Harbour authorities, dam operators and dive contractors need to see hulls, piers and pipelines without sending a diver. They need a tethered underwater inspection vehicle (ROV) that a small boat's crew can carry to the rail, steer from the surface in any direction, and recover after a fault. It works in sea and fresh water. If signals stop, it must rise slowly by itself.

It plugs into an existing surface unit, which supplies 500 V DC and holds the insulation monitor and stop button. The tether is 16 mm thick, with three power cores and two screened pairs. The vehicle carries the customer's recovery pinger (40 x 140 mm) and tracking transponder (30 x 100 mm), both with a clear view upward. Existing tool skids bolt on with four M8 screws on a 520 x 330 mm rectangle.

The maker is a marine equipment firm with machining, sheet metal, welding, plastics and electronics assembly. Outside suppliers offer casting, moulding, forming, printing and coating.

| Target | Value |
|---|---|
| Depth | 300 m, IP68; proof test at 1.5 times the pressure |
| Size without tether | at most 1,150 x 700 x 600 mm |
| Mass in air | 60 kg |
| Payload in sea water | 8.5 kg |
| Static thrust | 500 N ahead, 280 N sideways, 130 N vertically |
| Running power | 1,700 W at the vehicle |
| Camera view | from straight up to straight down, end to end within 10 s |
| Lifting point | 2.2 kN, 16 mm shackle pin |
| Tether pull | 2.4 kN from level ahead to level astern; 0.8 kN abeam |
| Volume | 40 a year |
| Cost | €22,000 factory cost; €25,000 for all tooling |

## Design

**What 300 m and 1,700 W settle**

At 300 m the sea presses with 30 bar, so every dry housing must pass 45 bar in test. Round housings with static O-rings suit that. The power limit settles the thrust. Lamps, camera, tilt and sensors take about 2.2 A at 48 V, so little over 300 W is left for each of five thrusters.

**Four level thrusters at 30 degrees, one upright**

Two thrusters for ahead would each have to give 250 N. On the same disc, power rises with thrust to the power 1.5, so each needs 2.8 times the power of a 125 N unit. The pair would use the whole supply, and sideways thrusters would still be missing. Four angled thrusters share every level movement.

At 45° they give 4 x 125 x 0.707 = 354 N both ways, far too little ahead. At 30° off the keel they give 433 N ahead and 250 N sideways, which spreads the shortfall evenly. Reaching 500 N would take 24 percent more power in each, some 290 W in all, and break the limit when all five run. I keep the limit. To close the shortfall, the vertical thruster must pause, freeing 300 W, and the level motors be rated at 1.8 x 500/433 = 2.1 N m. That spares only some 10 W, and 433 N is the most to expect, so the pull must be measured before the motors are chosen.

One vertical thruster sits amidships. A second would add 300 W. A printed duct leads its jet out through the fairing.

**Turning a propeller without a shaft seal**

A lip seal at 1,400 rpm against 30 bar wears, and when it fails it floods the motor. I drive through a magnetic coupling instead. A titanium cup with a 1.5 mm wall stands between the magnet rings. At 45 bar its hoop stress is 62 MPa, against about 275 MPa yield.

- The 158 mm propeller with 140 mm pitch takes about 1.8 N m at 1,350 to 1,400 rpm. The motor is rated at 1.8 N m and 2.4 N m peak, so there is no continuous reserve.
- The coupling slips at about twice the running torque, so blades that jam at speed make it slip and don't stop the shaft dead.
- Thrust goes into flanged, water-lubricated bushes on a replaceable 316 sleeve. At the smaller end, under the 20 mm retaining washer, the flange carries 125 N on 160 mm², or 0.8 MPa. The motor's own bearings stay free of it.
- The nozzle is polypropylene, which takes up no water and keeps the 1.5 mm tip gap.

**A frame that helps to float**

A kilogram of aluminium weighs 0.62 kgf in sea water and costs 0.8 litre of foam. A kilogram of polypropylene lifts 0.13 kgf. So the frame is polypropylene plate: 20 mm sides, bulkhead and cross beam, and 15 mm decks and stringers. M8 screws pull on barrel nuts in the plates' edges, since threads in this plastic would creep.

Two foam floats lie on top and six 1.2 kg lead weights on the lower deck, which keeps the vehicle upright. The lead comes off when a tool goes on. Slots in the sides, with pockets in the floats behind them, give hands a hold.

**Pulling on the tether, not on its splice**

If the moulded termination took the pull, its cores would share it. I let it slide in the main deck and take the pull with a woven grip on two legs, 1.2 kN each. Each leg ends at an 8 mm lug welded to a 6 mm bracket, both duplex steel 1.4462, on the cross beam.

With the tether level ahead, the lug bends by 1,200 N x 166 mm at the upper bolt. Over 8 x 30.5 mm that is 160 MPa, even without the bracket's help. The upper bolt pulls with about 3.9 kN. Its 24 mm washer presses the plastic with 10 MPa; the screw's own 17.8 mm collar would press with 21 MPa, under which polypropylene creeps.

The lift eye is separate and stands nearly over the centre of mass. Its 20 mm hole takes the shackle pin, clear above the fairing.

**Looking straight up and straight down**

A second camera would need another port and video pair, so one camera tilts in a notch at the bow. A black cowl lines the notch against glare. The camera's centre lies about 5 mm from the tilt axis, so its weight asks for only some 0.02 N m. Friction of the two shaft seals at depth decides the load, and that must be measured. The gearmotor gives 2 N m, 4 N m peak, on a 10 mm shaft in two 6000 bearings. At 30°/s the full travel takes 6 s. A pin in a groove stops it at about 95°.

**Power, data and leads**

A bought converter turns 500 V into 48 V under a wetted cap, which cools it. A junction box fuses ten ports. Each thruster, the tilt drive, both lamps, camera and navigation pod has its own lead and plug, so a damaged lead is changed alone. The longer leads are tied under the main deck and at the bulkhead's edges, clear of the nozzles.

**Making forty a year**

An injection mould for a fairing 978 mm long would use up the tooling allowance. The fairing is vacuum formed from 3 mm ASA over one simple tool. Forming asks for 4° of draft and rounded shoulders.

- Plates are routed and need only drilling jigs.
- Propellers and duct are sintered in nylon.
- The tilt drive uses the thrusters' housing, cap and driver board, so one turned housing runs at 240 a year.
- The converter's can is the junction box made shorter, with the same bore and seals.
- Brackets of 316 and duplex steel are laser cut and welded; tabs and slots locate them.

Motors, magnets, bearings, connectors, camera, lamps, sensors and the converter module are bought.

**Order of assembly and service**

Sealed units are built and vacuum tested on the bench through their vent holes. Level thrusters, tilt drive and cross beam go under the main deck, the vertical thruster on the bulkhead, and the electrics and lead on the lower deck. The decks join at the bulkhead. The side frames hang on dowels while they are screwed on. Duct, tether, floats and fairing follow.

Four screws free the fairing, once the hoisting strop's shackle is off: it is wider than the opening round the lift eye. The camera's hanger unscrews from below, so the camera comes out with the floats in place. One plug, the grip's two bolts and the hoisting strop's shackle part the tether from the vehicle.

**Check against the brief**

- Depth, IP68: to be tested. The junction box and can are the tightest: I estimate 217 MPa at the floor blend at 45 bar, against about 240 MPa yield. Camera and lamps are bought for 300 m, navigation pod and connectors with no depth stated, so their makers must confirm 45 bar.
- Size: met, 1,000 x 600 x 539 mm to the top of the lift eye.
- Mass: missed. I estimate about 70 kg, of which 7.2 kg is lead. The specification keeps 60 kg as the aim. Will the buyer accept 70 kg, plus heavier motors, if the lead is carried apart?
- Payload: to be tested; about 8.9 kg in sea water by estimate, but only 7.2 kg in fresh.
- Thrust: missed by estimate, with at most 433 N ahead, 250 N sideways and about 113 N down. Upward it is weaker still, 90 to 100 N. For 130 N up, the vertical motor, driver and port must grow to suit 1.8 x 130/90 = 2.6 N m, and the level thrusters must ease off while it takes 300 x (130/90)^1.5 = 520 W. Stronger motors are longer, so the shared housing must be lengthened, and the vertical coupling, which slips at about 2 x 1.8 = 3.6 N m, tested on hard reversals.
- Power: to be tested. The bus draws 33.65 A x 48 V = 1,615 W, so the converter must reach 95 percent efficiency.
- Camera: travel met, ±90° before the stops; the 6 s is to be tested at depth.
- Lifting: to be proof loaded. The steel plate bears 112 MPa, against 205 MPa yield.
- Tether pull: to be proof loaded. By estimate, weld ends and one bolt hole's rim would pass the 205 MPa yield of 316 locally, so lugs and brackets are duplex steel 1.4462, about 450 MPa yield. These peaks are still to be checked against it.
- Rising by itself: each drive turns off after half a second without signals. To be trimmed in a tank; about 0.6 kgf of lift in fresh water, less the pull of the tether, whose weight in water must be found. The stronger motors add about 1 kg, more than this lift and the payload can spare, so the floats must grow to carry them.
- Tether, skid and transponder interfaces: met for the 16 mm tether with three cores and two pairs, the four M8 holes on 520 x 330 mm and the transponder's open top. The buyer's skid drawings must show that the skids fit between the side frames, 560 mm apart, and clear the screw heads under the lower deck.
- Pinger: clear view upward met. A closed hood would put 11 mm of polypropylene over it, so the top is bored open to 32 mm and flared to 48 mm. From the middle of its face the pinger sees out to arctan(24/11) = 65° off upright. A 4 mm lip holds it in; how much sound the lip takes is to be tested.
- Sea and fresh water: drives, junction box and can carry zinc anodes. Zinc protects poorly in fresh water, so anodes for it have yet to be chosen.
- Volume: not shown. The processes need little tooling, but the machine hours, above all for 240 housings a year, must be added up.
- Cost: not costed; parts, labour and tooling must be priced before release. Formed fairing, shared housings and routed plate serve it.

Two matters stay open. The level thrusters sit below the centre of drag, so the bow rises by an estimated 20° at full thrust. At 500 N the moment grows by 500/433 and the bow rises about 23°; with the vertical thruster paused, the vehicle then climbs, and only 500 x cos 23° = 460 N pulls level. Shorter thruster saddles must raise the line of thrust before 500 N ahead can be reached. Hung by its tether, the vehicle tips about 35° bow down. It could swing into the crew, so each vehicle comes with a hoisting strop: 2 m of 12 mm polypropylene rope, rated at 2.2 kN and shackled to the lift eye. Thin twine ties its upper metre to the tether, from 0.8 m above the grip's eyes on, so its end lies 1.8 m up, within reach from the rail. The crew hook the hoist to it while the vehicle still floats, and the twine parts as the hoist pulls.

The strop's lower metre leaves room for a tether level astern, which needs 0.80 + 0.16 = 0.96 m. A rubber cord gathers the slack clear of the vertical duct. Rope and shackle weigh about 0.3 kgf in water; the floats arch 2 mm higher to carry them, with some 0.4 litre more foam.

**Not yet ready for release**

The model that follows lacks the shorter thruster saddles, and the stronger motors with what they ask for: the vertical thruster's larger driver and port, longer housings and larger floats. These hold up its release; the mass waits for the buyer. The hoisting strop is rigging and isn't drawn.

design.py (build123d, millimetres) builds the pieces and their assembly, and ends with product, the parts list, where each made piece names the folder of its shop programs. Its other words: bodies: what moves as one, the first standing still; joins: how the copies of a body hold; joints: a tree, each at 0 in the pose drawn; order: each copy with the way it comes from, and how far; show: about six seconds of the product at work; yearly: how many are made in a year; spec: the ratings, loads, sizes and flows of such a product; drives: what moves each axis; tools: tool points with their payload; balances: it walks, flies, swims or balances; harnesses: wires and cables with their ends, holds and runs, cut to length. Part 1 of 4:

FILE: design.py
"""Tethered inspection ROV, 300 m class: five magnetically coupled thrusters and a tilting camera in an open frame.

The bow points to -y and port is +x. Millimetres and degrees.
"""

import functools
import math

from build123d import *


# ---------------------------------------------------------------- Screws
CLEAR = {3: 3.4, 4: 4.5, 5: 5.5, 6: 6.6, 8: 9}  # ISO 273, medium
PITCH = {3: 0.5, 4: 0.7, 5: 0.8, 6: 1, 8: 1.25}
WASHER, PROPELLER_WASHER, FAIRING_WASHER = (8.4, 16, 1.6), (5.3, 20, 1.5), (8.4, 30, 1.5)  # bore, outside, thickness
BRACKET_WASHER = (8.4, 24, 2)  # ISO 7093, M8
LOCK_WASHER = (4.3, 8, 0.5)  # DIN 6798 A, M4
TAPPING_PILOT, TAPPING_DEPTH = 3.2, 18  # for a tapping screw 4.2 x 16 in polypropylene
PLAIN_NUT, HEX_HEAD = (13, 6.8), (13, 5.3)  # ISO 4032 and ISO 4017, M8: flats, height
LEAD_IN, RIM_CHAMFER, SEAL_ENTRY = 0.5, 1, (0.7, 2)  # O-rings enter their bores up a 20 degree ramp
CORD, GLAND_DEPTH, GLAND_WIDTH, SPIGOT_PLAY = 2.5, 2, 3.4, 0.08  # ISO 3601 radial glands, 20 % squeeze; the play is that after anodising
RING_STRETCH = 0.03  # an O-ring hugs the root of its groove
ANODISE = 0.05  # half of the hard coat grows outward, so a diameter changes by its thickness
PRY_W, PRY_IN, PRY_DEPTH = 16, 5, 2  # notches in which two blades lever a cap off its O-rings
ANODE_D, ANODE_T, ANODE_TAPPED = 28, 8, 9.5

# ---------------------------------------------------------------- Frame
LENGTH, WIDTH, HEIGHT = 1000, 600, 500
SIDE_T = 20
INNER = WIDTH / 2 - SIDE_T
SIDE_OUTLINE = [(-LENGTH / 2, 0, 45), (LENGTH / 2, 0, 45), (LENGTH / 2, 464, 12), (240, 484, 1500), (-270, 488, 1200), (-LENGTH / 2, 466, 12)]  # y, z, radius
SIDE_WINDOW = [(-240, 56), (240, 56), (191, 353), (10, 353), (-50, 316), (-110, 353), (-191, 353)]  # lets the thrusters' wash through
END_WINDOW = [(284, 42), (448, 42), (448, 353), (233, 353)]
WINDOW_R = 35
LAMP_PAD, LAMP_PAD_RAMP, LAMP_PAD_R = (17, 108), 25, 20  # reach behind the saddle's screws and height, in the bow window
HAND_SLOT, HAND_SLOT_Z, FLOAT_SLOT, FLOAT_SLOT_Y, SLOT_Z = (150, 35), 408, (350, 58), 280, 421
DECK_T, DECK_Z, LOWER_Z = 15, 365, 35
DECK_TOP, LOWER_TOP = DECK_Z + DECK_T, LOWER_Z + DECK_T
DECK_BOW, DECK_STERN, LOWER_BOW, LOWER_STERN, PLATE_R = -470, 400, -230, 305, 12
DECK_JOINTS, LOWER_JOINTS = (-440, -200, 0, 265, 375), (-205, 25, 255)
FRAME_DOWELS, FRAME_DOWEL, FRAME_DOWEL_IN, FRAME_DOWEL_HOLE = (-130, 130), (8, 30), 18, 8.2  # a side frame hangs on two while it is screwed on
DECK_WINDOW_PAIRS = [(196, -312, 92, 124), (218, -420, 48, 56), (169, 331, 162, 44)]  # x, y, width, length
DECK_WINDOWS = [(0, -135, 208, 110), (-188, -112, 124, 68), (222, -112, 56, 68), (186, 80, 128, 204), (-178, 16, 120, 76), (0, 312, 144, 128)]
LOWER_WINDOW_PAIRS = [(135, -130, 100, 110), (135, 245, 120, 64)]
LOWER_WINDOWS = [(0, 78, 370, 206), (0, -155, 56, 90), (0, 245, 56, 64)]
SKID_HOLES = (520, 330)  # four M8 bolts for a tool skid
PP_PRESS = 0.1  # barrel nuts and dowels are pressed into reamed holes this much smaller
BARREL_D, BARREL_L, BARREL_IN, EDGE_HOLE_DEPTH = 12, 15, 22, 38
BARREL_HOLE = BARREL_D - PP_PRESS
SINK_D, SINK_DEPTH = 20, 5  # screw heads lie below the plates' faces
BULKHEAD_T, BULKHEAD_Y, BULKHEAD_HALF = 20, -50, 80
BULKHEAD_AFT, BULKHEAD_FORE = BULKHEAD_Y + BULKHEAD_T / 2, BULKHEAD_Y - BULKHEAD_T / 2
WING = [(190, 312, 60), (INNER, 322, 3), (INNER, DECK_Z, 3)]  # x, z, radius; bulkhead and cross beam end above the thrusters' wash
BULKHEAD_SIDE = [(BULKHEAD_HALF, LOWER_TOP, 3), (BULKHEAD_HALF, 280, 20), *WING]
BULKHEAD_WINDOWS = [(0, 138, 84, 124)]
BULKHEAD_JOINT_X, BULKHEAD_JOINT_Z = 62, DECK_Z - 18
BEAM_Y, BEAM_JOINT_X, BEAM_FOOT, BEAM_BOLT_Z = 218, 140, 276, (350, 292)
BEAM_AFT, BEAM_FORE = BEAM_Y + BULKHEAD_T / 2, BEAM_Y - BULKHEAD_T / 2
BEAM_SIDE = [(125, BEAM_FOOT, 40), *WING]
STRINGER_X = 104  # one each side of the vertical nozzle
STRINGER_SIDE = [(BULKHEAD_AFT, DECK_Z, 3), (BULKHEAD_AFT, 329, 3), (165, BEAM_FOOT, 60), (BEAM_FORE, BEAM_FOOT, 3), (BEAM_FORE, DECK_Z, 3)]  # y, z, radius
INSERT_L, INSERT_FLANGE = 9.5, (18, 1.5)  # pressed into a barrel nut's size of hole
TIE_HOLE, TIE_SPAN, TIE_GROOVE, TIE_GROOVE_W = 7, 20, 3, 12
TIE_MOUNT, TIE_MOUNT_FLOOR, TIE_MOUNT_SINK, TIE_MOUNT_SLOT, TIE_MOUNT_SLOT_Z = (22, 16, 9.5), 2, 9, (8, 2.2), 5.6
DECK_TIES = {"port lamp": (125, -235, -25), "starboard lamp": (-125, -235, 25), "tilt": (100, -268, -25), "camera": (-100, -268, 25),
             "camera loop": (-261, -325, 90)}  # x, y, heading of the lead under the main deck
EDGE_TIES = {"stern port": (1, 222), "stern starboard": (-1, 222), "vertical": (1, 194), "navigation": (-1, 194), "power": (1, 252)}  # side, z on the bulkhead's leg

# ---------------------------------------------------------------- Fairing, cowl and floats
FAIRING_T, FAIRING_DRAFT = 3, 4
FAIRING_HALF, FAIRING_BOW, FAIRING_STERN, FAIRING_RIM = 276, -494, 484, 450
LOBE_R, LOBE_INNER_R, STERN_R, SHOULDER_R = 90, 85, 50, 20
NOTCH_HALF, NOTCH_Y = 70, -295
CROWN_X = (0, 80, 165, 230, 290)
CROWN = [  # y, then the height of the top at each CROWN_X
    (-510, 464, 464, 464, 461, 451),
    (-440, 478, 478, 479, 474, 462),
    (-370, 488, 488, 488, 483, 468),
    (-280, 494, 495, 495, 489, 471),
    (-190, 498, 498, 498, 491, 471),
    (-100, 499, 499, 498, 489, 465),
    (-20, 498, 499, 498, 486, 458),  # the shoulders dip where a hand takes the side frame
    (60, 492, 497, 498, 487, 459),
    (140, 483, 490, 497, 490, 467),  # a dish leads the water to the vertical thruster
    (210, 483, 488, 495, 490, 471),
    (280, 489, 490, 492, 488, 471),
    (370, 484, 485, 486, 483, 469),
    (440, 477, 478, 479, 476, 464),
    (510, 468, 468, 469, 466, 456),
]
LOBE_VENT_D, LOBE_VENTS = 24, [(108, -443), (171, -458), (232, -432)]
SIDE_VENT_D, SIDE_VENTS = 16, [(256, y) for y in (-305, -220, -135, 180, 260, 340)]
MIDDLE_VENT = (0, -70)
OPENING = [(0, -10, 7), (44, 85, 90), (66, 200, 18), (0, 212, 150)]  # x, y, radius of its port half
FIXINGS = [(170, -400), (188, 375)]
SEAT_Z, SEAT_D, SEAT_SLOPE = 481, 33, 16
COWL_T, COWL_R, COWL_TOP, COWL_LEG, COWL_TIP, COWL_CORNER = 3, NOTCH_HALF - 1, 491, 112, 474, 25
COWL_SCREW_ANGLES, COWL_HEAD_R = (72, 108), COWL_R - COWL_T - 0.12
FLOAT_PLAN = [(74, -497, 75), (278, -497, 45), (278, 486, 30), (74, 486, 12), (74, 430, 16), (1, 430, 12), (1, 222, 12), (74, 222, 16),
              (74, -85, 16), (1, -85, 12), (1, -220, 12), (74, -220, 16)]  # x, y, radius
FLOAT_CROWN_PLAN = [(88, -466, 62), (248, -466, 62), (248, 440, 40), (88, 440, 12), (88, 402, 24), (9, 402, 12), (9, 230, 12), (88, 230, 24),
                    (88, -93, 24), (9, -93, 12), (9, -206, 12), (88, -206, 24)]
HAND_POCKET = (50, 160)  # depth and length of the fingers' room behind each hand slot
FLOAT_LEDGE, FLOAT_TOP, FLOAT_END, FLOAT_EDGE_R = 447, 476, 463, 6
PILLAR_D, PILLAR_HEAD, PILLAR_NECK_Z, PILLAR_TAPPED = 20, 40, 456, 24
PILLAR_Z = DECK_TOP + WASHER[2] + PLAIN_NUT[1]  # it stands on its stud's nut
PILLAR_PIN_D, PILLAR_PIN_R, PILLAR_PIN_DEPTH = 4, 13, 6  # holes for a pin spanner
WELL_PLAY, KEY_HOLE = 3, 10
DUCT_T, DUCT_WELL, DUCT_END, DUCT_RIM, DUCT_SLOPE = 2.5, 218, 168, 484, 5  # its rim slopes aft under the fairing's dish
DUCT_SCREWS, DUCT_EAR, DUCT_EAR_T = [(60, -14), (100, 75)], 14, 4
VANES, VANE_T, VANE_FROM, VANE_H = (48, 75, 102, 129), 2, 12, 18  # y of the bars that keep lines out of the propeller

# ---------------------------------------------------------------- Top fittings
HOOD_AT, HOOD_D, HOOD_TOP, HOOD_WINDOW, HOOD_WINDOW_Z, HOOD_WINDOW_R = (-191, 110), 82, 531, (38, 24), 504, 4.5
BEACON_D, BEACON_L, HOOD_SCREW_R = 40, 140, 31
HOOD_DEPTH = BEACON_L + 0.2
HOOD_MOUTH, HOOD_FLARE = 32, 48  # the pinger looks up through it; a narrow lip holds it in
GUARD_AT, GUARD_R, GUARD_ROD, GUARD_POST_D, GUARD_Z = (154, -120), 44, 6, 7, 528
HOLDER_D, GUARD_FOOT = 99, 491
GUARD_BASE_T, GUARD_BASE_BORE, GUARD_SCREW_R, HOLDER_FLANGE = 4, 66, 41, 8
HOLDER_TOP = GUARD_FOOT - GUARD_BASE_T
HOLDER_STEM, HOLDER_SCREW_R, HOLDER_SET_Z, HOLDER_FLOOR = 60, 22, 44, 31  # a key reaches the set screw through the side frame's slot
TRANSPONDER_D, TRANSPONDER_L = 30, 100
FITTING_TAPPED = 18
TETHER_Y, TETHER_D, TERMINATION_D, TERMINATION_TOP = 186, 16, 32, 506
TERMINATION_COLLAR, TERMINATION_STEM, TERMINATION_HOLE = (34, 6), (28, 40), 28.5  # diameter and length
RESTRICTOR_FROM, RESTRICTOR_TIP, RESTRICTOR_CORE, RIB_PITCH, RIB_GAP = 442, 26, 20, 8, 1.4  # its ribs meet at a bend of radius 80
BRACKET_T, BRACKET_BOLT_X = 6, 58
BRACKET_FORE = BEAM_FORE - BRACKET_T
BRACKET_SIDE = [(28, 279, 6), (72, 279, 10), (72, 375, 40), (48, 472, 6), (28, 472, 6)]  # x, z, radius
BRACKET_SLOT = [(27, 166, 6.5), (49, 166, 6.5), (79, 195, 6.5), (79, BEAM_FORE + 0.3, 6.5), (20, BEAM_FORE + 0.3, 6.5)]  # x, y, radius; a pull aft leans the bracket on the deck
TETHER_LUG_X, TETHER_LUG_T, TETHER_TAB, TETHER_TAB_Z = 34, 8, 20, 410
TETHER_LUG_TOE, TETHER_LUG_KNEE = (10, 285), (466, 478)  # depth and z of its lower end; z at which its aft edge leaves the bracket and turns upright
GRIP_EYE_Y, GRIP_EYE_Z, GRIP_EYE_R, GRIP_EYE_T = 184, 516, 13, 6  # above the fairing, so that the legs swing clear of it from level ahead to level astern
GRIP_BUSH, GRIP_EYE_PLAY = (8.2, 12, 7), 0.6  # bore, outside, length
GRIP_FROM, GRIP_COLLAR, GRIP_TO, GRIP_WIRE, GRIP_MESH = 690, (32, 700, 710), 880, 2.5, 22
GRIP_LEG = [(17, 564, 5), (17, 672, 4), (17, 704, 8)]  # from the eye on: x and z of each length's end, its diameter; both legs are drawn alike
CHAFE_FROM, SLEEVE_FROM, SLEEVE_TO = 570, 625, 698
TETHER_WAY = [[-2, 125, 1040], [-20, -180, 1160], [-34, -520, 1010], [-42, -635, 620], [-44, -640, 225]]
LIFT_T, LIFT_W, LIFT_TAB, LIFT_TAB_PLAY, LIFT_ROOT_Z, LIFT_ROOT = 10, 76, 30, 0.6, 410, 50
LIFT_SIDE = [(LIFT_W / 2, 293, 8), (LIFT_W / 2, 355, 20), (32, 390, 20), (16, 442, 8)]  # x, z, radius
LIFT_EYE_Y, LIFT_EYE_Z, LIFT_EYE_D, LIFT_EYE_R = 22, 521, 20, 18  # takes a 16 mm shackle pin clear above the fairing, whose opening passes over it
LIFT_NECK, LIFT_KNEE = (16, LIFT_EYE_Y + LIFT_EYE_R), (478, 450)  # y of its fore and aft edge in the fairing's opening, and the z at which each turns upright
LIFT_BOLTS = [(x, z) for z in (306, 344) for x in (-23, 23)]

# ---------------------------------------------------------------- Drive units: z runs from the housing's rear face to the output
DRIVE_D, WAIST_D, DRIVE_L, DRIVE_BORE = 80, 70, 162, 64
WAIST_FROM, WAIST_TO, WAIST_RAMP = 36, 146, 10
WALL_FROM, WALL_TO = 60, 72  # parts the driver's room from the motor's
DRIVE_SCREW_R, DRIVE_TAPPED = 36, 10
PORT_Z, PORT_FACE, PORT_SPOT, PORT_THREAD, PORT_PITCH = 21, 38, 24, 12, 1
MAIN_PORT_THREAD, TETHER_PORT_THREAD, MAIN_PORT_PITCH = 20, 16, 1.5
WIRE_HOLE_D, WIRE_HOLE_R, WIRE_HOLE_ANGLES = 7, 23, (240, 300)  # phases, sensors
BEARING_BORE, BEARING_D, BEARING_W, BEARING_RING, BEARING_RELIEF = 10, 26, 8, 15.1, 21  # 6000
BEARING_SEAT = BEARING_D + 0.02  # H7
JOURNAL = BEARING_BORE + 0.01  # m5, ground
WAVE_FITTED, WAVE_DRAWN = 1, 1.2
STATOR_D, STATOR_BORE, STATOR_Z, STACK, END_TURNS, END_TURN_ROOM = 60, 36, 82, 50, 7, 56
ROTOR_D, ROTOR_BORE, SHAFT_COLLAR = 35, 14, (17, 3)
SHIELD_Z, SHIELD_T = 143, 10
SPIGOT_Z = SHIELD_Z + SHIELD_T
SHIELD_D, CUP_SPIGOT_D = DRIVE_BORE - ANODISE - 0.04, DRIVE_BORE - ANODISE - SPIGOT_PLAY  # bare, in the anodised bore
DRIVE_SPIGOT_D = CUP_SPIGOT_D - ANODISE  # of rear cap and tilt head, which are anodised too
STUB_D, STUB_Z, STUB_END, CROSS_PIN_D, CARRIER_PIN_Z = 8, 154, 174, 3, 167
MAGNET_Z, MAGNET_L, INNER_MAGNET, OUTER_MAGNET = 189, 16, (28, 36), (42, 54)  # bore, outside; the coupling slips at about twice the running torque
CARRIER_HUB, CARRIER_FLANGE, CARRIER_HOLLOW, CARRIER_WEB = 18, 32, 20, 2
FLANGE_T = 5
FLANGE_TOP, FRONT_GLAND = DRIVE_L + FLANGE_T, (SPIGOT_Z + DRIVE_L) / 2
CUP_MOUTH, CUP_BORE, CUP_D, CUP_FLOOR, CUP_END, PIN_D, PIN_TAPPED = 53, 37, 40, 207, 212, 10, 11
BUSH_BORE, BUSH_D, BUSH_L, BUSH_FLANGE, END_PLAY = 14, 16, 12, (22, 1), 0.4
HUB_MOUTH = 177
HUB_WEB = 24  # between the flanges of the two bushes
BUSH_PRESS, BUSH_PLAY = 0.08, 0.12  # the play that is left if the bore closes by all of the interference
PIN_SLEEVE_D, THRUST_T = BUSH_BORE - BUSH_PRESS - BUSH_PLAY, 1.5
HUB_FLOOR = CUP_END + THRUST_T + END_PLAY + BUSH_FLANGE[1]
HUB_END = HUB_FLOOR + HUB_WEB
PIN_END = HUB_END + BUSH_FLANGE[1] + END_PLAY
CAP_L, CAP_NOSE_D, CAP_SPIGOT, CAP_GLANDS, CAP_HOLLOW, CAP_FLOOR = 16, 62, 14, (4, 9.5), 54, 0
CAP_SCALLOP, CAP_LUG, VENT, CAP_VENT, CAP_ANODE = 10, 4, 6, (0, 15), (0, -9)
BOARD_T, DRIVER_D, STANDOFF_R, STANDOFF_L, WIRE_NOTCH = 1.6, 61, 17, 10, 9
DRIVER_Z = WALL_FROM - STANDOFF_L
PROP_D, PROP_PITCH, PROP_Z, HUB_D, HUB_NOSE_R, BLADES = 158, 140, 207, 62, 13, 6  # 125 N for 1.8 N m at 1350 to 1400 rpm
BLADE = [(27, 24, 5, 0), (45, 31, 4.2, 1), (63, 40, 3.2, 5), (80, 47, 2.4, 12)]  # radius, chord, thickness, skew
NOZZLE_FROM, NOZZLE_TO, NOZZLE_R, THROAT_R, THROAT_L, NOZZLE_SEAT_R, NOZZLE_SINK = 162, 242, 92, PROP_D / 2 + 1.5, 24, 83.5, (10, 4)
SPIDER_T, STRUTS, STRUT_R = 8, 4, NOZZLE_SEAT_R - 0.15
SPIDER_TOP = FLANGE_TOP + SPIDER_T
GEARMOTOR_D, GEARMOTOR_L, GEARMOTOR_PILOT, GEARMOTOR_SCREW_R, GEARMOTOR_SINK = 42, 58, 20, 17.5, 6.5
TANG, TANG_SLOT, TANG_Z, TANG_END = 3.97, 4.1, 146, 153
DOWEL_D, DOWEL_L, DOWEL_R, DOWEL_HOLE, DOWEL_DEPTH = 3, 10, 24, 3.1, 7
HEAD_NOSE_D, HEAD_END, SEAL_D, SEAL_W = 46, 186, 19, 5
SEAL_LAND, TANG_COLLAR_D = BEARING_BORE - 0.02, 17
STOP_R, STOP_ANGLE, STOP_PIN, STOP_PIN_OUT, STOP_GROOVE = 16.5, 93, (5, 14), 5.5, (6, 4)  # the pin meets its groove's ends at 95 degrees
TILT_COLLAR_Z = SPIGOT_Z + 2 * BEARING_W
TILT_SHAFT_END, TILT_COLLAR, HEAD_HOLE, HEAD_WALL_Z, HEAD_GAP = 202, (14, 2), 12, 172, 2
TILT_PORT_RISE = 20  # the tilt drive is turned so that its lead leaves above the nozzle

# ---------------------------------------------------------------- Junction box and converter: z runs from the floor to the lid
BOX_BORE, BOX_D, BOX_RIM_D, BOX_RIM, BOX_H, BOX_FLOOR = 150, 157, 174, 16, 83, 17
BOX_RECESS, BOX_RECESS_DEPTH = 104, 4  # inside the ring of foot screws
BOX_FLOOR_R, BOX_RIM_R = 12, 3  # blends of the wall into floor and rim
LID_SPIGOT_D = BOX_BORE - 2 * ANODISE - SPIGOT_PLAY
BOX_FOOT_R, BOX_FOOT_TAPPED, LID_SCREW_R, LID_SCREWS, LID_TAPPED = 60, 11.5, 81, 8, 10
LID_T, LID_SPIGOT, PORT_R, PORTS, LID_BUS, LID_VENT, LID_ANODE = 8, 10, 56, 10, (-20, 0), (0, -31), (0, 31)
JUNCTION_D, POST_R, POST_L, POST_STUD = 144, 36, 45, 8
CAN_H = 68  # the converter's can is a lower junction box
CAN_TETHER, CAN_BUS, CAN_VENT, CAN_ANODE = (-22, 50), (22, 50), (54, 32), (0, -25)
CAP_EARTH, CAN_EARTH, EARTH_LUG_T = (-54, 30), (-25, -51), 0.8
MODULE, MODULE_Y, MODULE_SCREWS, MODULE_TAPPED = (115, 60, 26), -12, (100, 48), 11

# ---------------------------------------------------------------- Clamps: bore, height of the axis over the foot, thickness
THRUSTER_CLAMP, TILT_CLAMP, POD_CLAMP, CAMERA_CLAMP = (WAIST_D, 115, 25), (WAIST_D, 45, 25), (50, 45, 20), (56, 44, 30)
CLAMP_GAP, STRAP_BAND, LUG_H, LUG_SCREW, LUG_END, CLAMP_R, SADDLE_TAPPED, FOOT_TAPPED = 0.5, 8, 14, 15, 23, 4.5, 18, 22
PYLON = [(30, -THRUSTER_CLAMP[1], 2), (30, -85, 6), (15, -76, 8), (15, -46, 10), (40, -25, 8), (WAIST_D / 2 + LUG_END, -25, 2)]  # x, y, radius; slim in the jet
PYLON_FOOT = (36, THRUSTER_CLAMP[1])  # pitch of its screws, height
CHEEK_BOSS, CHEEK_PIN = 44, 37
TILT_PIN_Z = HEAD_END + HEAD_GAP + CAMERA_CLAMP[1] - CHEEK_PIN
TRUNNION_D, TRUNNION_BORE, TRUNNION_SHOULDER, TRUNNION_IN = 26, 24, 28, 11  # a lead's plug passes its bore
YOKE_WINDOW, YOKE_ARM = (54, 28), 6  # finger and thumb reach the locking sleeve of the camera's plug
YOKE_TOP = CAMERA_CLAMP[0] / 2 + STRAP_BAND + YOKE_WINDOW[1] + TRUNNION_IN
HANGER_X, HANGER_T, HANGER_HALF, HANGER_SCREW, HANGER_R, HANGER_EAR = -88, 20, 48, 36, 20, 12
CAMERA_FRONT, CAMERA_BACK = 56, 46
LAMP_HEAD_D, LAMP_FRONT, LAMP_BACK, POD_L = 66, 38, 22, 130
SOCKET, MAIN_SOCKET, TETHER_SOCKET = (19, 16, 6), (27, 24, 14), (22, 20, 14)  # across flats, sleeve thread, stem length; 500 V has a size of its own
SOCKET_HEX, SOCKET_TOP, PLUG_END, MAIN_PLUG_END = 7, 21, 55, 70

# ---------------------------------------------------------------- Layout
THRUSTER_ANGLE, PROP_X, PROP_Y = 30, 132, (-290, 360)
THRUSTER_Z = DECK_Z - THRUSTER_CLAMP[1]  # hung from the main deck, they push a little below the centres of mass and drag
VERTICAL_Y, VERTICAL_TOP, VERTICAL_HOLE = BULKHEAD_AFT + THRUSTER_CLAMP[1], DECK_TOP - 1, 182
CLAMP_Z = 96  # along a drive
TILT_Y, TILT_Z, TILT_RANGE = -410, DECK_Z - TILT_CLAMP[1], 90
LAMP_SETBACK, LAMP_Z = 25, 226  # behind the side frames' edges, which strike first, and below the tilt drive
LAMP_Y = LAMP_SETBACK + LAMP_FRONT - LENGTH / 2
POD_AT, BOX_Y, CAN_Y = (-140, BULKHEAD_Y), -155, 245
BALLAST, BALLAST_X, BALLAST_Y = (50, 100, 22), 220, (-58, 50, 158)

# ---------------------------------------------------------------- Electrics
BUS_VOLTS, THRUSTER_AMPS, LAMP_AMPS, TETHER_AMPS = 48, 6.3, 0.85, 3.6
NODES = {"bow port": THRUSTER_AMPS, "stern port": THRUSTER_AMPS, "vertical": THRUSTER_AMPS, "navigation": 0.05, "stern starboard": THRUSTER_AMPS,
         "bow starboard": THRUSTER_AMPS, "starboard lamp": LAMP_AMPS, "camera": 0.1, "tilt": 0.3, "port lamp": LAMP_AMPS}  # amps, port by port round the lid
SOCKET_R = 61  # each port's socket lies right under it on the junction board
BUS_SOCKET, BUS_PITCH, BUS_HOLE, DATA_SOCKET = (33, 6), 10.9, 3.8, (0, -12)  # XT90, JST XH


# ================================================================ Sketches and features that recur
def polar(r, angle):
    return (r * math.cos(math.radians(angle)), r * math.sin(math.radians(angle)))


def ring_of(r, count, start=0):
    return [polar(r, start + 360 * k / count) for k in range(count)]


def both_sides(points):
    return [(side * x, *rest) for x, *rest in points for side in (1, -1)]


def symmetric(half):
    """The corners of a whole outline from those on its +x side."""
    return half + [(-x, *rest) for x, *rest in reversed(half) if x]


def corners(width, length):
    return [(a * width / 2, b * length / 2) for a, b in ((1, 1), (-1, 1), (-1, -1), (1, -1))]


def facing(at, way, x_dir=None):
    """The place at a point whose z points along way."""
    return Plane(origin=at, x_dir=x_dir, z_dir=way).location


def on_top(points, z):
    return [Pos(x, y, z) for x, y in points]


def underneath(points, z):
    return [Pos(x, y, z) * Rot(180, 0, 0) for x, y in points]


def rounded(points, plane=Plane.XY):
    """A sketch through corners (u, v, radius)."""
    with BuildSketch(mode=Mode.PRIVATE) as sketch:
        with BuildLine():
            Polyline(*[p[:2] for p in points], close=True)
        make_face()
        for u, v, radius in points:
            if radius:
                fillet(sketch.vertices().sort_by_distance((u, v, 0))[0], radius)
    return plane * sketch.sketch


def steps(*rows):
    """The half section of a row of diameters (d, from z, to z), to revolve about z."""
    with BuildSketch(Plane.XZ, mode=Mode.PRIVATE) as sketch:
        for d, start, end in rows:
            with Locations((0, start)):
                Rectangle(d / 2, end - start, align=Align.MIN)
    return sketch.sketch


def glands(bore, *places):
    """The half section of O-ring grooves in a spigot for this bore."""
    with BuildSketch(Plane.XZ, mode=Mode.PRIVATE) as sketch:
        with Locations(*[(bore / 2, z) for z in places]):
            Rectangle(2 * GLAND_DEPTH, GLAND_WIDTH)
    return sketch.sketch


def seal_entry(bore, mouth, inward):
    """The half section of the ramp at a seal bore's mouth; inward is +1 or -1 along z."""
    flare, length = SEAL_ENTRY
    return rounded([(0, mouth, 0), (bore / 2 + flare, mouth, 0), (bore / 2, mouth + inward * length, 0), (0, mouth + inward * length, 0)], Plane.XZ)


def pry_notches(d, z):
    """Two notches in the rim of a housing of this diameter."""
    with BuildSketch(Plane.XY.offset(z), mode=Mode.PRIVATE) as sketch:
        with PolarLocations(d / 2, 2):
            SlotOverall(PRY_W, 2 * PRY_IN, rotation=90)
    return sketch.sketch


def rims(builder, *rows):
    """The round edges about z at each (diameter, z)."""
    return [e for e in builder.edges().filter_by(GeomType.CIRCLE)
            if any(abs(2 * e.radius - d) < 0.15 and (e.arc_center - Vector(0, 0, z)).length < 0.01 for d, z in rows)]


def pilot_depth(size, depth):
    return depth + 3 * PITCH[size]


@functools.cache
def tapped(size, depth):
    """What a blind tapped hole takes away below z = 0: thread, pilot and drill point."""
    pilot, floor = (size - PITCH[size]) / 2, pilot_depth(size, depth)
    with BuildPart(mode=Mode.PRIVATE) as hole:
        with BuildSketch(Plane.XZ):
            Polygon((0, 0), (0, -floor - pilot * math.tan(math.radians(20))), (pilot, -floor), (pilot, -depth), (size / 2, -depth), (size / 2, 0), align=None)
        revolve()
    return hole.part


BASE = (Align.CENTER, Align.CENTER, Align.MIN)
DRIVE_SCREWS = ring_of(DRIVE_SCREW_R, 4, 45)
CARRIER_PIN, TILT_PIN = facing((0, 0, CARRIER_PIN_Z), (0, 1, 0)), facing((0, 0, TILT_PIN_Z), (0, 1, 0))
STANDOFFS = ring_of(STANDOFF_R, 2)
WIRE_HOLES = [polar(WIRE_HOLE_R, angle) for angle in WIRE_HOLE_ANGLES]
GEARMOTOR_SCREWS = ring_of(GEARMOTOR_SCREW_R, 4, 45)
LID_HOLES, BOX_FEET = ring_of(LID_SCREW_R, LID_SCREWS, 180 / LID_SCREWS), ring_of(BOX_FOOT_R, 4, 45)
LID_PORTS, LID_POSTS = ring_of(PORT_R, PORTS), ring_of(POST_R, 4, 45)
MODULE_HOLES = [(x, y + MODULE_Y) for x, y in corners(*MODULE_SCREWS)]
HOOD_SCREWS, HOLDER_SCREWS, GUARD_POSTS = ring_of(HOOD_SCREW_R, 2), ring_of(HOLDER_SCREW_R, 2), ring_of(GUARD_R, 2)
GUARD_SCREWS = ring_of(GUARD_SCREW_R, 4, 45)
BRACKET_BOLTS, STRINGER_SCREWS = (both_sides([(x, z) for z in BEAM_BOLT_Z]) for x in (BRACKET_BOLT_X, STRINGER_X))
HANGER_SCREWS = [facing((side * HANGER_SCREW, HANGER_EAR - TILT_CLAMP[1], 0), (0, 1, 0)) for side in (1, -1)]
BALLAST_AT = both_sides([(BALLAST_X, y) for y in BALLAST_Y])


# ================================================================ Where the units lie
def level_thruster(side, y):
    """Nozzles point to bow and stern and toe in, so that the four make a diamond; the connectors point inboard."""
    across, along = polar(1, 90 - THRUSTER_ANGLE)
    way = Vector(-side * across, math.copysign(along, y), 0)
    return facing(Vector(side * PROP_X, y, THRUSTER_Z) - way * PROP_Z, way, (0, 0, math.copysign(1, -side * y)))


THRUSTER_NAMES = ["bow port", "bow starboard", "stern port", "stern starboard", "vertical"]
THRUSTERS = [level_thruster(side, y) for y in PROP_Y for side in (1, -1)] + [Pos(0, VERTICAL_Y, VERTICAL_TOP - NOZZLE_TO) * Rot(0, 0, -90)]
TILT_AXIS = facing((CAMERA_CLAMP[1] + HEAD_GAP + HEAD_END, TILT_Y, TILT_Z), (-1, 0, 0), (0, 0, 1))
TILT_DRIVE = TILT_AXIS * Rot(0, 0, -TILT_PORT_RISE)
DRIVES = THRUSTERS + [TILT_DRIVE]
CAMERA = facing((0, TILT_Y, TILT_Z), (0, -1, 0), (0, 0, -1))  # looks along its z; its y points to the drive
IDLE_SIDE = CAMERA * Rot(0, 0, 180)
TRUNNION_AXIS = facing((0, TILT_Y, TILT_Z), (-1, 0, 0))
HANGER = facing((HANGER_X, TILT_Y, TILT_Z), (-1, 0, 0), (0, 1, 0))
JUNCTION_BOX = Pos(0, BOX_Y, LOWER_TOP)
LID = JUNCTION_BOX * Pos(0, 0, BOX_H)
CONVERTER = Pos(0, CAN_Y, LOWER_TOP)
CAN_CAP = CONVERTER * Pos(0, 0, CAN_H)
HOOD, HOLDER = Pos(*HOOD_AT, DECK_TOP), Pos(*GUARD_AT, DECK_TOP)
KEY_MOUTH = facing((FLOAT_PLAN[1][0], GUARD_AT[1], DECK_TOP + HOLDER_SET_Z), (1, 0, 0))
KEY_DEPTH = FLOAT_PLAN[1][0] - GUARD_AT[0] - HOLDER_D / 2
THRUSTER_CLAMPS = [t * Pos(0, 0, CLAMP_Z) * Rot(0, 0, turn) for t, turn in zip(THRUSTERS, (90, -90, -90, 90, 90))]
TILT_CLAMPS = [TILT_AXIS * Pos(0, 0, CLAMP_Z) * Rot(0, 0, 90)]
LAMPS = [facing((side * (INNER - POD_CLAMP[1]), LAMP_Y, LAMP_Z), (0, -1, 0), (0, 0, side)) for side in (1, -1)]
POD = facing((*POD_AT, LOWER_TOP + POD_CLAMP[1]), (0, -1, 0), (1, 0, 0))
POD_CLAMPS = LAMPS + [POD]


def foot_screws(places, clamp, through=0):
    """The two screws under each saddle, their heads behind a plate this thick."""
    return [p * facing((side * clamp[0] / 2, -clamp[1] - through, 0), (0, -1, 0)) for p in places for side in (1, -1)]


def lug_screws(places, clamp):
    return [p * facing((side * (clamp[0] / 2 + LUG_SCREW), LUG_H, 0), (0, 1, 0)) for p in places for side in (1, -1)]


def hung_screws(through=0):
    """The saddles that hang under the main deck: tilt drive, level thrusters."""
    return foot_screws(TILT_CLAMPS, TILT_CLAMP, through) + foot_screws(THRUSTER_CLAMPS[:4], PYLON_FOOT, through)


def plan_of(places):
    return [(p.position.X, p.position.Y) for p in places]


SIDE_JOINTS = [(y, LOWER_Z + DECK_T / 2) for y in LOWER_JOINTS] + [(y, BULKHEAD_JOINT_Z) for y in (BULKHEAD_Y, BEAM_Y)] + [(y, DECK_Z + DECK_T / 2) for y in DECK_JOINTS]
SIDE_HOLES = SIDE_JOINTS + [(p.position.Y, p.position.Z) for p in foot_screws(LAMPS[:1], POD_CLAMP)]
BULKHEAD_SCREWS, BEAM_SCREWS = both_sides([(BULKHEAD_JOINT_X, BULKHEAD_Y)]), both_sides([(BEAM_JOINT_X, BEAM_Y)])
BULKHEAD_HOLES = LIFT_BOLTS + both_sides([(STRINGER_X, BULKHEAD_JOINT_Z)]) + [(p.position.X, p.position.Z) for p in foot_screws(THRUSTER_CLAMPS[4:], PYLON_FOOT)]
DECK_SUNK_HOLES = plan_of(hung_screws()) + BULKHEAD_SCREWS + BEAM_SCREWS
DECK_INSERTS = plan_of([HANGER * screw for screw in HANGER_SCREWS])
DECK_M6_HOLES = plan_of([HOOD * p for p in on_top(HOOD_SCREWS, 0)] + [HOLDER * p for p in on_top(HOLDER_SCREWS, 0)])
LOWER_M8_HOLES = plan_of(foot_screws([POD], POD_CLAMP)) + BULKHEAD_SCREWS + BALLAST_AT + corners(*SKID_HOLES)
LOWER_M6_HOLES = [(x, y + middle) for middle in (BOX_Y, CAN_Y) for x, y in BOX_FEET]
TIE_PLACES = [Pos(x, y) * Rot(0, 0, heading + 90) for x, y, heading in DECK_TIES.values()]
TIE_HOLES = plan_of([p * Pos(side * TIE_SPAN / 2, 0) for p in TIE_PLACES for side in (1, -1)])

# Mouths of the screw holes in the plates' edges, z pointing out of the plate; a barrel nut lies across each.
DECK_EDGE = [facing((side * INNER, y, DECK_T / 2), (side, 0, 0), (0, 0, 1)) for y in DECK_JOINTS for side in (1, -1)]
LOWER_EDGE = [facing((side * INNER, y, DECK_T / 2), (side, 0, 0), (0, 0, 1)) for y in LOWER_JOINTS for side in (1, -1)]
BULKHEAD_EDGE, BEAM_EDGE = ([facing((side * x, z, BULKHEAD_T / 2), (side * a, b, 0), (0, 0, 1)) for x, z, a, b in ((INNER, BULKHEAD_JOINT_Z, 1, 0), *rows) for side in (1, -1)]
                            for rows in ([(BULKHEAD_JOINT_X, DECK_Z, 0, 1), (BULKHEAD_JOINT_X, LOWER_TOP, 0, -1)], [(BEAM_JOINT_X, DECK_Z, 0, 1)]))
STRINGER_EDGE = [facing((y, z, DECK_T / 2), (way, 0, 0), (0, 0, 1)) for y, z, way in (*[(BEAM_FORE, z, 1) for z in BEAM_BOLT_Z], (BULKHEAD_AFT, BULKHEAD_JOINT_Z, -1))]
DOWEL_MOUTHS = [facing((side * INNER, y, DECK_T / 2), (side, 0, 0)) for side in (1, -1) for y in FRAME_DOWELS]
TIE_MOUTHS = [facing((side * BULKHEAD_HALF, z, BULKHEAD_T / 2), (side, 0, 0), (0, 1, 0)) for side, z in EDGE_TIES.values()]


def barrels(mouths):
    return [m * Pos(0, 0, -BARREL_IN) for m in mouths]


def strut_ends(radius):
    return [facing((x, y, FLANGE_TOP + SPIDER_T / 2), (x, y, 0)) for x, y in ring_of(radius, STRUTS)]


def cowl_screws(radius, z):
    return [facing((polar(radius, a)[0], NOTCH_Y + polar(radius, a)[1], z), (*polar(-1, a), 0)) for a in COWL_SCREW_ANGLES]


def windows(rows):
    with BuildSketch(mode=Mode.PRIVATE) as sketch:
        for x, y, width, length in rows:
            with Locations((x, y)):
                RectangleRounded(width, length, 20)
    return sketch.sketch


# ================================================================ Frame
def make_port_side_frame():
    middle, stern = ([(y, z, WINDOW_R) for y, z in window] for window in (SIDE_WINDOW, END_WINDOW))
    bow = [(-y, z, r) for y, z, r in reversed(stern)]
    post, edge, half = bow[1][0], LAMP_Y + LAMP_PAD[0], LAMP_PAD[1] / 2
    pad = [(y, LAMP_Z + rise, LAMP_PAD_R) for y, rise in ((post, half + LAMP_PAD_RAMP), (edge, half), (edge, -half), (post, -half - LAMP_PAD_RAMP))]
    with BuildPart() as frame:
        with BuildSketch():
            add(rounded(SIDE_OUTLINE))
            for window in (middle, stern, bow[:2] + pad + bow[2:]):
                add(rounded(window), mode=Mode.SUBTRACT)
            with Locations(*[(y, DECK_Z + DECK_T / 2) for y in FRAME_DOWELS]):
                Circle(FRAME_DOWEL_HOLE / 2, mode=Mode.SUBTRACT)
            with Locations((0, HAND_SLOT_Z)):
                SlotOverall(*HAND_SLOT, mode=Mode.SUBTRACT)
            with Locations(*both_sides([(FLOAT_SLOT_Y, SLOT_Z)])):
                SlotOverall(*FLOAT_SLOT, mode=Mode.SUBTRACT)
        extrude(amount=SIDE_T)
        with Locations(*on_top(SIDE_HOLES, SIDE_T)):
            CounterBoreHole(CLEAR[8] / 2, SINK_D / 2, SINK_DEPTH)
    return frame.part


def make_starboard_side_frame():
    port = make_port_side_frame()
    with BuildPart() as frame:
        mirror(port, Plane.YZ)
    return frame.part


def make_main_deck():
    with BuildPart() as deck:
        with BuildSketch() as plan:
            with Locations((0, (DECK_BOW + DECK_STERN) / 2)):
                Rectangle(2 * INNER, DECK_STERN - DECK_BOW)
            with Locations((0, DECK_BOW)):
                SlotCenterPoint((0, 0), (0, NOTCH_Y - DECK_BOW), 2 * COWL_R, mode=Mode.SUBTRACT)
            fillet(plan.vertices().group_by(Axis.Y)[0] + plan.vertices().group_by(Axis.Y)[-1], PLATE_R)
            add(windows(both_sides(DECK_WINDOW_PAIRS) + DECK_WINDOWS), mode=Mode.SUBTRACT)
            for slot in (BRACKET_SLOT, [(-x, y, r) for x, y, r in reversed(BRACKET_SLOT)]):
                add(rounded(slot), mode=Mode.SUBTRACT)
        extrude(amount=DECK_T)
        with BuildSketch() as well:  # for the vertical nozzle and the lift plate before it
            with Locations((0, VERTICAL_Y)):
                Circle(VERTICAL_HOLE / 2)
            with Locations((0, BULKHEAD_AFT)):
                Rectangle(LIFT_W + 20, VERTICAL_Y, align=(Align.CENTER, Align.MIN))
            fillet([v for v in well.vertices() if abs(v.X) < LIFT_W], 8)
        extrude(amount=DECK_T, mode=Mode.SUBTRACT)
        for points, d in ((DECK_SUNK_HOLES, CLEAR[8]), (DECK_INSERTS, BARREL_HOLE)):
            with Locations(*on_top(points, DECK_T)):
                CounterBoreHole(d / 2, SINK_D / 2, SINK_DEPTH)
        for points, d in ((DECK_M6_HOLES, CLEAR[6]), (both_sides(FIXINGS), CLEAR[8]), (TIE_HOLES, TIE_HOLE), (plan_of(barrels(DECK_EDGE)), BARREL_HOLE),
                          ([(0, TETHER_Y)], TERMINATION_HOLE), (both_sides(DUCT_SCREWS), TAPPING_PILOT)):
            with Locations(*on_top(points, DECK_T)):
                Hole(d / 2)
        with BuildSketch(Plane.XY.offset(DECK_T)):  # the cable ties lie below the floats
            with Locations(*TIE_PLACES):
                SlotCenterToCenter(TIE_SPAN, TIE_GROOVE_W)
        extrude(amount=-TIE_GROOVE, mode=Mode.SUBTRACT)
        with Locations(*DECK_EDGE):
            Hole(CLEAR[8] / 2, EDGE_HOLE_DEPTH)
        with Locations(*DOWEL_MOUTHS):
            Hole((FRAME_DOWEL[0] - PP_PRESS) / 2, FRAME_DOWEL_IN)
        with Locations(*cowl_screws(COWL_R, DECK_T / 2)):
            Hole(TAPPING_PILOT / 2, TAPPING_DEPTH)
    return deck.part


def make_lower_deck():
    with BuildPart() as deck:
        with BuildSketch():
            with Locations((0, (LOWER_BOW + LOWER_STERN) / 2)):
                RectangleRounded(2 * INNER, LOWER_STERN - LOWER_BOW, PLATE_R)
            add(windows(both_sides(LOWER_WINDOW_PAIRS) + LOWER_WINDOWS), mode=Mode.SUBTRACT)
        extrude(amount=DECK_T)
        for points, d in ((LOWER_M8_HOLES, CLEAR[8]), (LOWER_M6_HOLES, CLEAR[6]), (plan_of(barrels(LOWER_EDGE)), BARREL_HOLE)):
            with Locations(*on_top(points, DECK_T)):
                Hole(d / 2)
        with Locations(*LOWER_EDGE):
            Hole(CLEAR[8] / 2, EDGE_HOLE_DEPTH)
    return deck.part


def cross_member(side, bolts, edge):
    """An upright plate between the side frames."""
    with BuildPart() as member:
        extrude(rounded(symmetric(side)), BULKHEAD_T)
        for points, d in ((bolts, CLEAR[8]), (plan_of(barrels(edge)), BARREL_HOLE)):
            with Locations(*on_top(points, BULKHEAD_T)):
                Hole(d / 2)
        with Locations(*edge):
            Hole(CLEAR[8] / 2, EDGE_HOLE_DEPTH)
    return member.part


def make_bulkhead():
    member = cross_member(BULKHEAD_SIDE, BULKHEAD_HOLES, BULKHEAD_EDGE)
    with BuildPart() as bulkhead:
        add(member)
        extrude(windows(BULKHEAD_WINDOWS), BULKHEAD_T, mode=Mode.SUBTRACT)
        with Locations(*TIE_MOUTHS):
            Hole(TAPPING_PILOT / 2, TAPPING_DEPTH)
    return bulkhead.part


def make_cross_beam():
    """Takes the tether's pull to both side frames."""
    return cross_member(BEAM_SIDE, BRACKET_BOLTS + STRINGER_SCREWS, BEAM_EDGE)


def make_stringer():
    """Braces the cross beam from the bulkhead, so that a tether that leads fore or aft can't twist it; drawn in y and z."""
    with BuildPart() as stringer:
        extrude(rounded(STRINGER_SIDE), DECK_T)
        with Locations(*on_top(plan_of(barrels(STRINGER_EDGE)), DECK_T)):
            Hole(BARREL_HOLE / 2)
        with Locations(*STRINGER_EDGE):
            Hole(CLEAR[8] / 2, EDGE_HOLE_DEPTH)
    return stringer.part


def make_lift_plate():
    """Bolted to the bulkhead; the lug's tab is welded into its slot."""
    with BuildPart() as plate:
        with BuildSketch():
            add(rounded(symmetric(LIFT_SIDE)))
            with Locations(*LIFT_BOLTS):
                Circle(CLEAR[8] / 2, mode=Mode.SUBTRACT)
            with Locations((0, LIFT_ROOT_Z)):
                Rectangle(LIFT_T + LIFT_TAB_PLAY, LIFT_TAB + LIFT_TAB_PLAY, mode=Mode.SUBTRACT)
        extrude(amount=LIFT_T)
    return plate.part


def make_lift_lug():
    """Rises edge on through the point of the fairing's opening, with its eye over the centre of mass; drawn in y and z."""
    root, (fore, aft) = BULKHEAD_AFT + LIFT_T, LIFT_NECK
    low, high = LIFT_ROOT_Z - LIFT_ROOT / 2, LIFT_ROOT_Z + LIFT_ROOT / 2
    with BuildPart() as lug:
        with BuildSketch():
            add(rounded([(root, low, 0), (root + LIFT_T, low, 10), (aft, LIFT_KNEE[1], 40), (aft, LIFT_EYE_Z, 0), (fore, LIFT_EYE_Z, 0), (fore, LIFT_KNEE[0], 20),
                         (root + LIFT_T, high, 10), (root, high, 0)]))
            with Locations((root, LIFT_ROOT_Z)):
                Rectangle(LIFT_T - 2, LIFT_TAB, align=(Align.MAX, Align.CENTER))
            with Locations((LIFT_EYE_Y, LIFT_EYE_Z)):
                Circle(LIFT_EYE_R)
                Circle(LIFT_EYE_D / 2, mode=Mode.SUBTRACT)
        extrude(amount=LIFT_T)
    return lug.part


def make_tether_bracket():
    """One of two chain plates on the cross beam, drawn in x and z. It takes the pull athwartships; the lug's tab is welded into its slot."""
    with BuildPart() as bracket:
        with BuildSketch():
            add(rounded(BRACKET_SIDE))
            with Locations(*BRACKET_BOLTS[::2]):
                Circle(CLEAR[8] / 2, mode=Mode.SUBTRACT)
            with Locations((TETHER_LUG_X + TETHER_LUG_T / 2, TETHER_TAB_Z)):
                Rectangle(TETHER_LUG_T + LIFT_TAB_PLAY, TETHER_TAB + LIFT_TAB_PLAY, mode=Mode.SUBTRACT)
        extrude(amount=BRACKET_T)
    return bracket.part

def make_tether_lug():
    """The bracket's web, drawn in y and z. It takes the pull fore and aft, and rises edge on through the fairing's opening to a leg of the grip."""
    (toe, foot), (leaves, upright) = TETHER_LUG_TOE, TETHER_LUG_KNEE
    fore, aft = GRIP_EYE_Y - GRIP_EYE_R, GRIP_EYE_Y + GRIP_EYE_R
    with BuildPart() as lug:
        with BuildSketch():
            add(rounded([(BRACKET_FORE - toe, foot, 4), (BRACKET_FORE, foot, 0), (BRACKET_FORE, leaves, 0), (aft, upright, 20), (aft, GRIP_EYE_Z, 0),
                         (fore, GRIP_EYE_Z, 0), (fore, BEAM_BOLT_Z[0], 40)]))
            with Locations((BRACKET_FORE, TETHER_TAB_Z)):
                Rectangle(BRACKET_T - 2, TETHER_TAB, align=(Align.MIN, Align.CENTER))
            with Locations((GRIP_EYE_Y, GRIP_EYE_Z)):
                Circle(GRIP_EYE_R)
                Circle(CLEAR[8] / 2, mode=Mode.SUBTRACT)
        extrude(amount=TETHER_LUG_T)
    return lug.part


# ================================================================ Fairing, cowl and floats
def fairing_plan(inset, z):
    half, bow, stern, notch = FAIRING_HALF - inset, FAIRING_BOW + inset, FAIRING_STERN - inset, NOTCH_HALF + inset
    with BuildSketch(Plane.XY.offset(z), mode=Mode.PRIVATE) as plan:
        with BuildLine():
            FilletPolyline(*symmetric([(notch, NOTCH_Y), (notch, bow), (half, bow), (half, stern)]),
                           radius=[r - inset for r in (LOBE_INNER_R, LOBE_R, STERN_R, STERN_R, LOBE_R, LOBE_INNER_R)])
            ThreePointArc((-notch, NOTCH_Y), (0, NOTCH_Y + notch), (notch, NOTCH_Y))
        make_face()
    return plan.sketch


@functools.cache
def fairing_body(wall):
    """All that lies under the fairing's skin, or this far inside it."""
    low, high, lean = FAIRING_RIM - 35, HEIGHT + 10, math.tan(math.radians(FAIRING_DRAFT))
    with BuildPart(mode=Mode.PRIVATE) as crown:
        for y, *heights in CROWN:
            row = [(x, z - wall) for x, z in zip(CROWN_X, heights)]
            with BuildSketch(Plane.XZ.offset(-y)):
                with BuildLine():
                    top = Spline(*[(-x, z) for x, z in row[:0:-1]], *row)
                    Polyline(top @ 1, (CROWN_X[-1], low - 10), (-CROWN_X[-1], low - 10), top @ 0)
                make_face()
        loft()
    with BuildPart(mode=Mode.PRIVATE) as body:
        loft([fairing_plan(wall + (z - FAIRING_RIM) * lean, z) for z in (low, high)], ruled=True)
        add(crown.part, mode=Mode.INTERSECT)
        fillet(body.faces().sort_by(SortBy.AREA)[-2:].sort_by(Axis.Z)[-1].edges(), SHOULDER_R - wall)
        floor, rise = SEAT_D / 2 + wall * math.tan(math.radians(SEAT_SLOPE / 2)), 14
        with Locations(*on_top(both_sides(FIXINGS), SEAT_Z - wall)):  # flat seats for the washers
            Cone(floor, floor + rise / math.tan(math.radians(SEAT_SLOPE)), rise, align=BASE, mode=Mode.SUBTRACT)
    return body.part


def fairing_openings():
    with BuildSketch(Plane.XY.offset(FAIRING_RIM), mode=Mode.PRIVATE) as openings:
        add(rounded(symmetric(OPENING)))
        for points, d in ((both_sides(LOBE_VENTS) + [MIDDLE_VENT], LOBE_VENT_D), (both_sides(SIDE_VENTS), SIDE_VENT_D), (both_sides(FIXINGS), CLEAR[8] + 1),
                          ([HOOD_AT], HOOD_D + 2 * WELL_PLAY), ([GUARD_AT], HOLDER_D + WELL_PLAY)):
            with Locations(*points):
                Circle(d / 2)
    return openings.sketch


def make_fairing():
    with BuildPart() as fairing:
        add(fairing_body(0))
        split(bisect_by=Plane.XY.offset(FAIRING_RIM))
        add(fairing_body(FAIRING_T), mode=Mode.SUBTRACT)
        extrude(fairing_openings(), HEIGHT, mode=Mode.SUBTRACT)
    return fairing.part


def duct_body(wall):
    """The vertical thruster's water way, from its nozzle to the fairing's opening, or this far outside it."""
    opening = rounded(symmetric(OPENING)).wire()
    mouth, rim = [], []
    for way in ring_of(1, 36, -90):
        ray = Edge.make_line((0, VERTICAL_Y), Vector(0, VERTICAL_Y) + Vector(way) * LENGTH)
        at = opening.distance_to_with_closest_points(ray)[1] + Vector(way) * wall
        mouth.append(Vector(0, VERTICAL_Y, DECK_TOP) + Vector(way) * (NOZZLE_SEAT_R + wall))
        rim.append(at + Vector(0, 0, DUCT_RIM - (at.Y - VERTICAL_Y) * math.tan(math.radians(DUCT_SLOPE))))
    with BuildPart(mode=Mode.PRIVATE) as body:
        loft([Face(Wire(Edge.make_spline(points, periodic=True, parameters=list(range(len(points) + 1))))) for points in (mouth, rim)], ruled=True)
    return body.part


def make_thruster_duct():
    """Leads the whole vertical jet out through the fairing's opening; it is slit for the lift lug and open behind for the tether."""
    outside, inside = duct_body(DUCT_T), duct_body(0)
    with BuildPart(mode=Mode.PRIVATE) as water_way:
        add(inside)
        with Locations(*[(0, y, DECK_TOP + VANE_FROM) for y in VANES]):
            Box(WIDTH, VANE_T, VANE_H, align=BASE, mode=Mode.SUBTRACT)
    with BuildPart() as duct:
        add(outside)
        with BuildSketch(Plane.XY.offset(DECK_TOP)):
            for x, y in both_sides(DUCT_SCREWS):
                SlotCenterPoint((x / 2, (y + VERTICAL_Y) / 2), (x, y), DUCT_EAR)
        extrude(amount=DUCT_EAR_T)
        add(water_way.part, mode=Mode.SUBTRACT)
        split(bisect_by=Plane.XZ.offset(-DUCT_END))
        with Locations((0, LIFT_NECK[1], DECK_TOP)):
            Box(LIFT_T + WELL_PLAY, WIDTH, HEIGHT, align=(Align.CENTER, Align.MAX, Align.CENTER), mode=Mode.SUBTRACT)
        with Locations(*on_top(both_sides(DUCT_SCREWS), DECK_TOP + DUCT_EAR_T)):
            Hole(CLEAR[4] / 2, DUCT_EAR_T)
    return duct.part


def cowl_leg(start, way):
    """The corners of one straight leg of the cowl, in side view."""
    return [(start, DECK_Z, 0), (start + way * COWL_LEG, DECK_Z, 5), (start + way * COWL_LEG, COWL_TIP, COWL_CORNER), (start, COWL_TOP, 0)]


def make_bow_cowl():
    """Lines the notch, so that the camera sees no glare when it looks up."""
    with BuildPart() as cowl:
        with BuildSketch(Plane.XZ.offset(-NOTCH_Y)):
            with Locations((COWL_R - COWL_T, DECK_Z)):
                Rectangle(COWL_T, COWL_TOP - DECK_Z, align=Align.MIN)
        revolve(axis=Axis((0, NOTCH_Y, 0), (0, 0, 1)), revolution_arc=180)
        for x in (-COWL_R, COWL_R - COWL_T):
            extrude(rounded(cowl_leg(NOTCH_Y, -1), Plane.YZ.offset(x)), COWL_T, dir=(1, 0, 0))
        with Locations(*cowl_screws(COWL_R - COWL_T, DECK_Z + DECK_T / 2)):
            Hole(CLEAR[4] / 2, 2 * COWL_T)
    return cowl.part


def float_block(well_at, well_d):
    """A port float with a well."""
    with BuildPart(mode=Mode.PRIVATE) as block:
        extrude(rounded(FLOAT_PLAN, Plane.XY.offset(DECK_TOP)), FLOAT_LEDGE - DECK_TOP)
        fillet(block.edges().group_by(Axis.Z)[-1], FLOAT_EDGE_R)
        extrude(rounded(FLOAT_CROWN_PLAN, Plane.XY.offset(FLOAT_LEDGE)), HEIGHT - FLOAT_LEDGE)
        with BuildSketch(Plane.YZ):  # the crown arches under the fairing
            with BuildLine():
                arch = ThreePointArc((-LENGTH / 2, FLOAT_END), (0, FLOAT_TOP), (LENGTH / 2, FLOAT_END))
                Polyline(arch @ 1, (LENGTH / 2, HEIGHT + 1), (-LENGTH / 2, HEIGHT + 1), arch @ 0)
            make_face()
        extrude(amount=WIDTH, mode=Mode.SUBTRACT)
        extrude(windows([(INNER, 0, 2 * HAND_POCKET[0], HAND_POCKET[1])]), HEIGHT, mode=Mode.SUBTRACT)
        for at, d in (((0, VERTICAL_Y), DUCT_WELL), (well_at, well_d + WELL_PLAY)):
            with Locations((*at, HEIGHT)):
                Hole(d / 2)
        with Locations(*on_top(FIXINGS, HEIGHT)):
            CounterBoreHole((PILLAR_D + WELL_PLAY) / 2, (PILLAR_HEAD + WELL_PLAY) / 2, HEIGHT - PILLAR_NECK_Z)
    return block.part


def make_port_float():
    with BuildPart() as block:
        add(float_block(GUARD_AT, HOLDER_D))
        with Locations(KEY_MOUTH):
            Hole(KEY_HOLE / 2, KEY_DEPTH)
    return block.part


def make_starboard_float():
    with BuildPart() as block:
        mirror(float_block((-HOOD_AT[0], HOOD_AT[1]), HOOD_D), Plane.YZ)
    return block.part


def make_pillar():
    """Screws onto a stud in the deck; its head holds a float down and carries the fairing."""
    neck, top = PILLAR_NECK_Z - PILLAR_Z, SEAT_Z - FAIRING_T - PILLAR_Z
    with BuildPart() as pillar:
        revolve(steps((PILLAR_D, 0, neck), (PILLAR_HEAD, neck, top)))
        chamfer(rims(pillar, (PILLAR_D, 0), (PILLAR_HEAD, top)), RIM_CHAMFER)
        with Locations(Pos(0, 0, top), Rot(180, 0, 0)):
            add(tapped(8, PILLAR_TAPPED), mode=Mode.SUBTRACT)
        with Locations(*on_top(ring_of(PILLAR_PIN_R, 2), top)):
            Hole(PILLAR_PIN_D / 2, PILLAR_PIN_DEPTH)
    return pillar.part


# ================================================================ Top fittings
def make_beacon_hood():
    top = HOOD_TOP - DECK_TOP
    with BuildPart() as hood:
        Cylinder(HOOD_D / 2, top, align=BASE)
        Cylinder(BEACON_D / 2 + 0.25, HOOD_DEPTH, align=BASE, mode=Mode.SUBTRACT)
        chamfer(rims(hood, (HOOD_D, top), (HOOD_D, 0)), 1.5)
        with Locations((0, 0, top)):
            CounterSinkHole(HOOD_MOUTH / 2, HOOD_FLARE / 2, top, 90)
        with BuildSketch(Plane.XZ):
            with Locations((0, HOOD_WINDOW_Z - DECK_TOP)):
                RectangleRounded(*HOOD_WINDOW, HOOD_WINDOW_R)
        extrude(amount=HOOD_D, both=True, mode=Mode.SUBTRACT)
        with Locations(*underneath(HOOD_SCREWS, 0)):
            add(tapped(6, FITTING_TAPPED), mode=Mode.SUBTRACT)
    return hood.part


def make_transponder_holder():
    top = HOLDER_TOP - DECK_TOP
    with BuildPart() as holder:
        revolve(steps((HOLDER_STEM, 0, top - HOLDER_FLANGE), (HOLDER_D, top - HOLDER_FLANGE, top)))
        revolve(steps((TRANSPONDER_D + 0.2, HOLDER_FLOOR, top)), mode=Mode.SUBTRACT)
        chamfer(rims(holder, (HOLDER_D, top), (HOLDER_STEM, 0)), 1)
        with Locations(*on_top(GUARD_SCREWS, top)):
            Hole(CLEAR[4] / 2)
        with Locations(*underneath(HOLDER_SCREWS, 0)):
            add(tapped(6, FITTING_TAPPED), mode=Mode.SUBTRACT)
        with Locations(facing((HOLDER_STEM / 2, 0, HOLDER_SET_Z), (1, 0, 0))):
            Hole(6 / 2, HOLDER_STEM / 2)
    return holder.part


def make_guard_ring():
    """Half of the ring; the two halves meet over the posts."""
    with BuildPart() as ring:
        with BuildSketch(Plane.XZ):
            with Locations((GUARD_R, 0)):
                Circle(GUARD_ROD / 2)
        revolve(revolution_arc=180)
    return ring.part
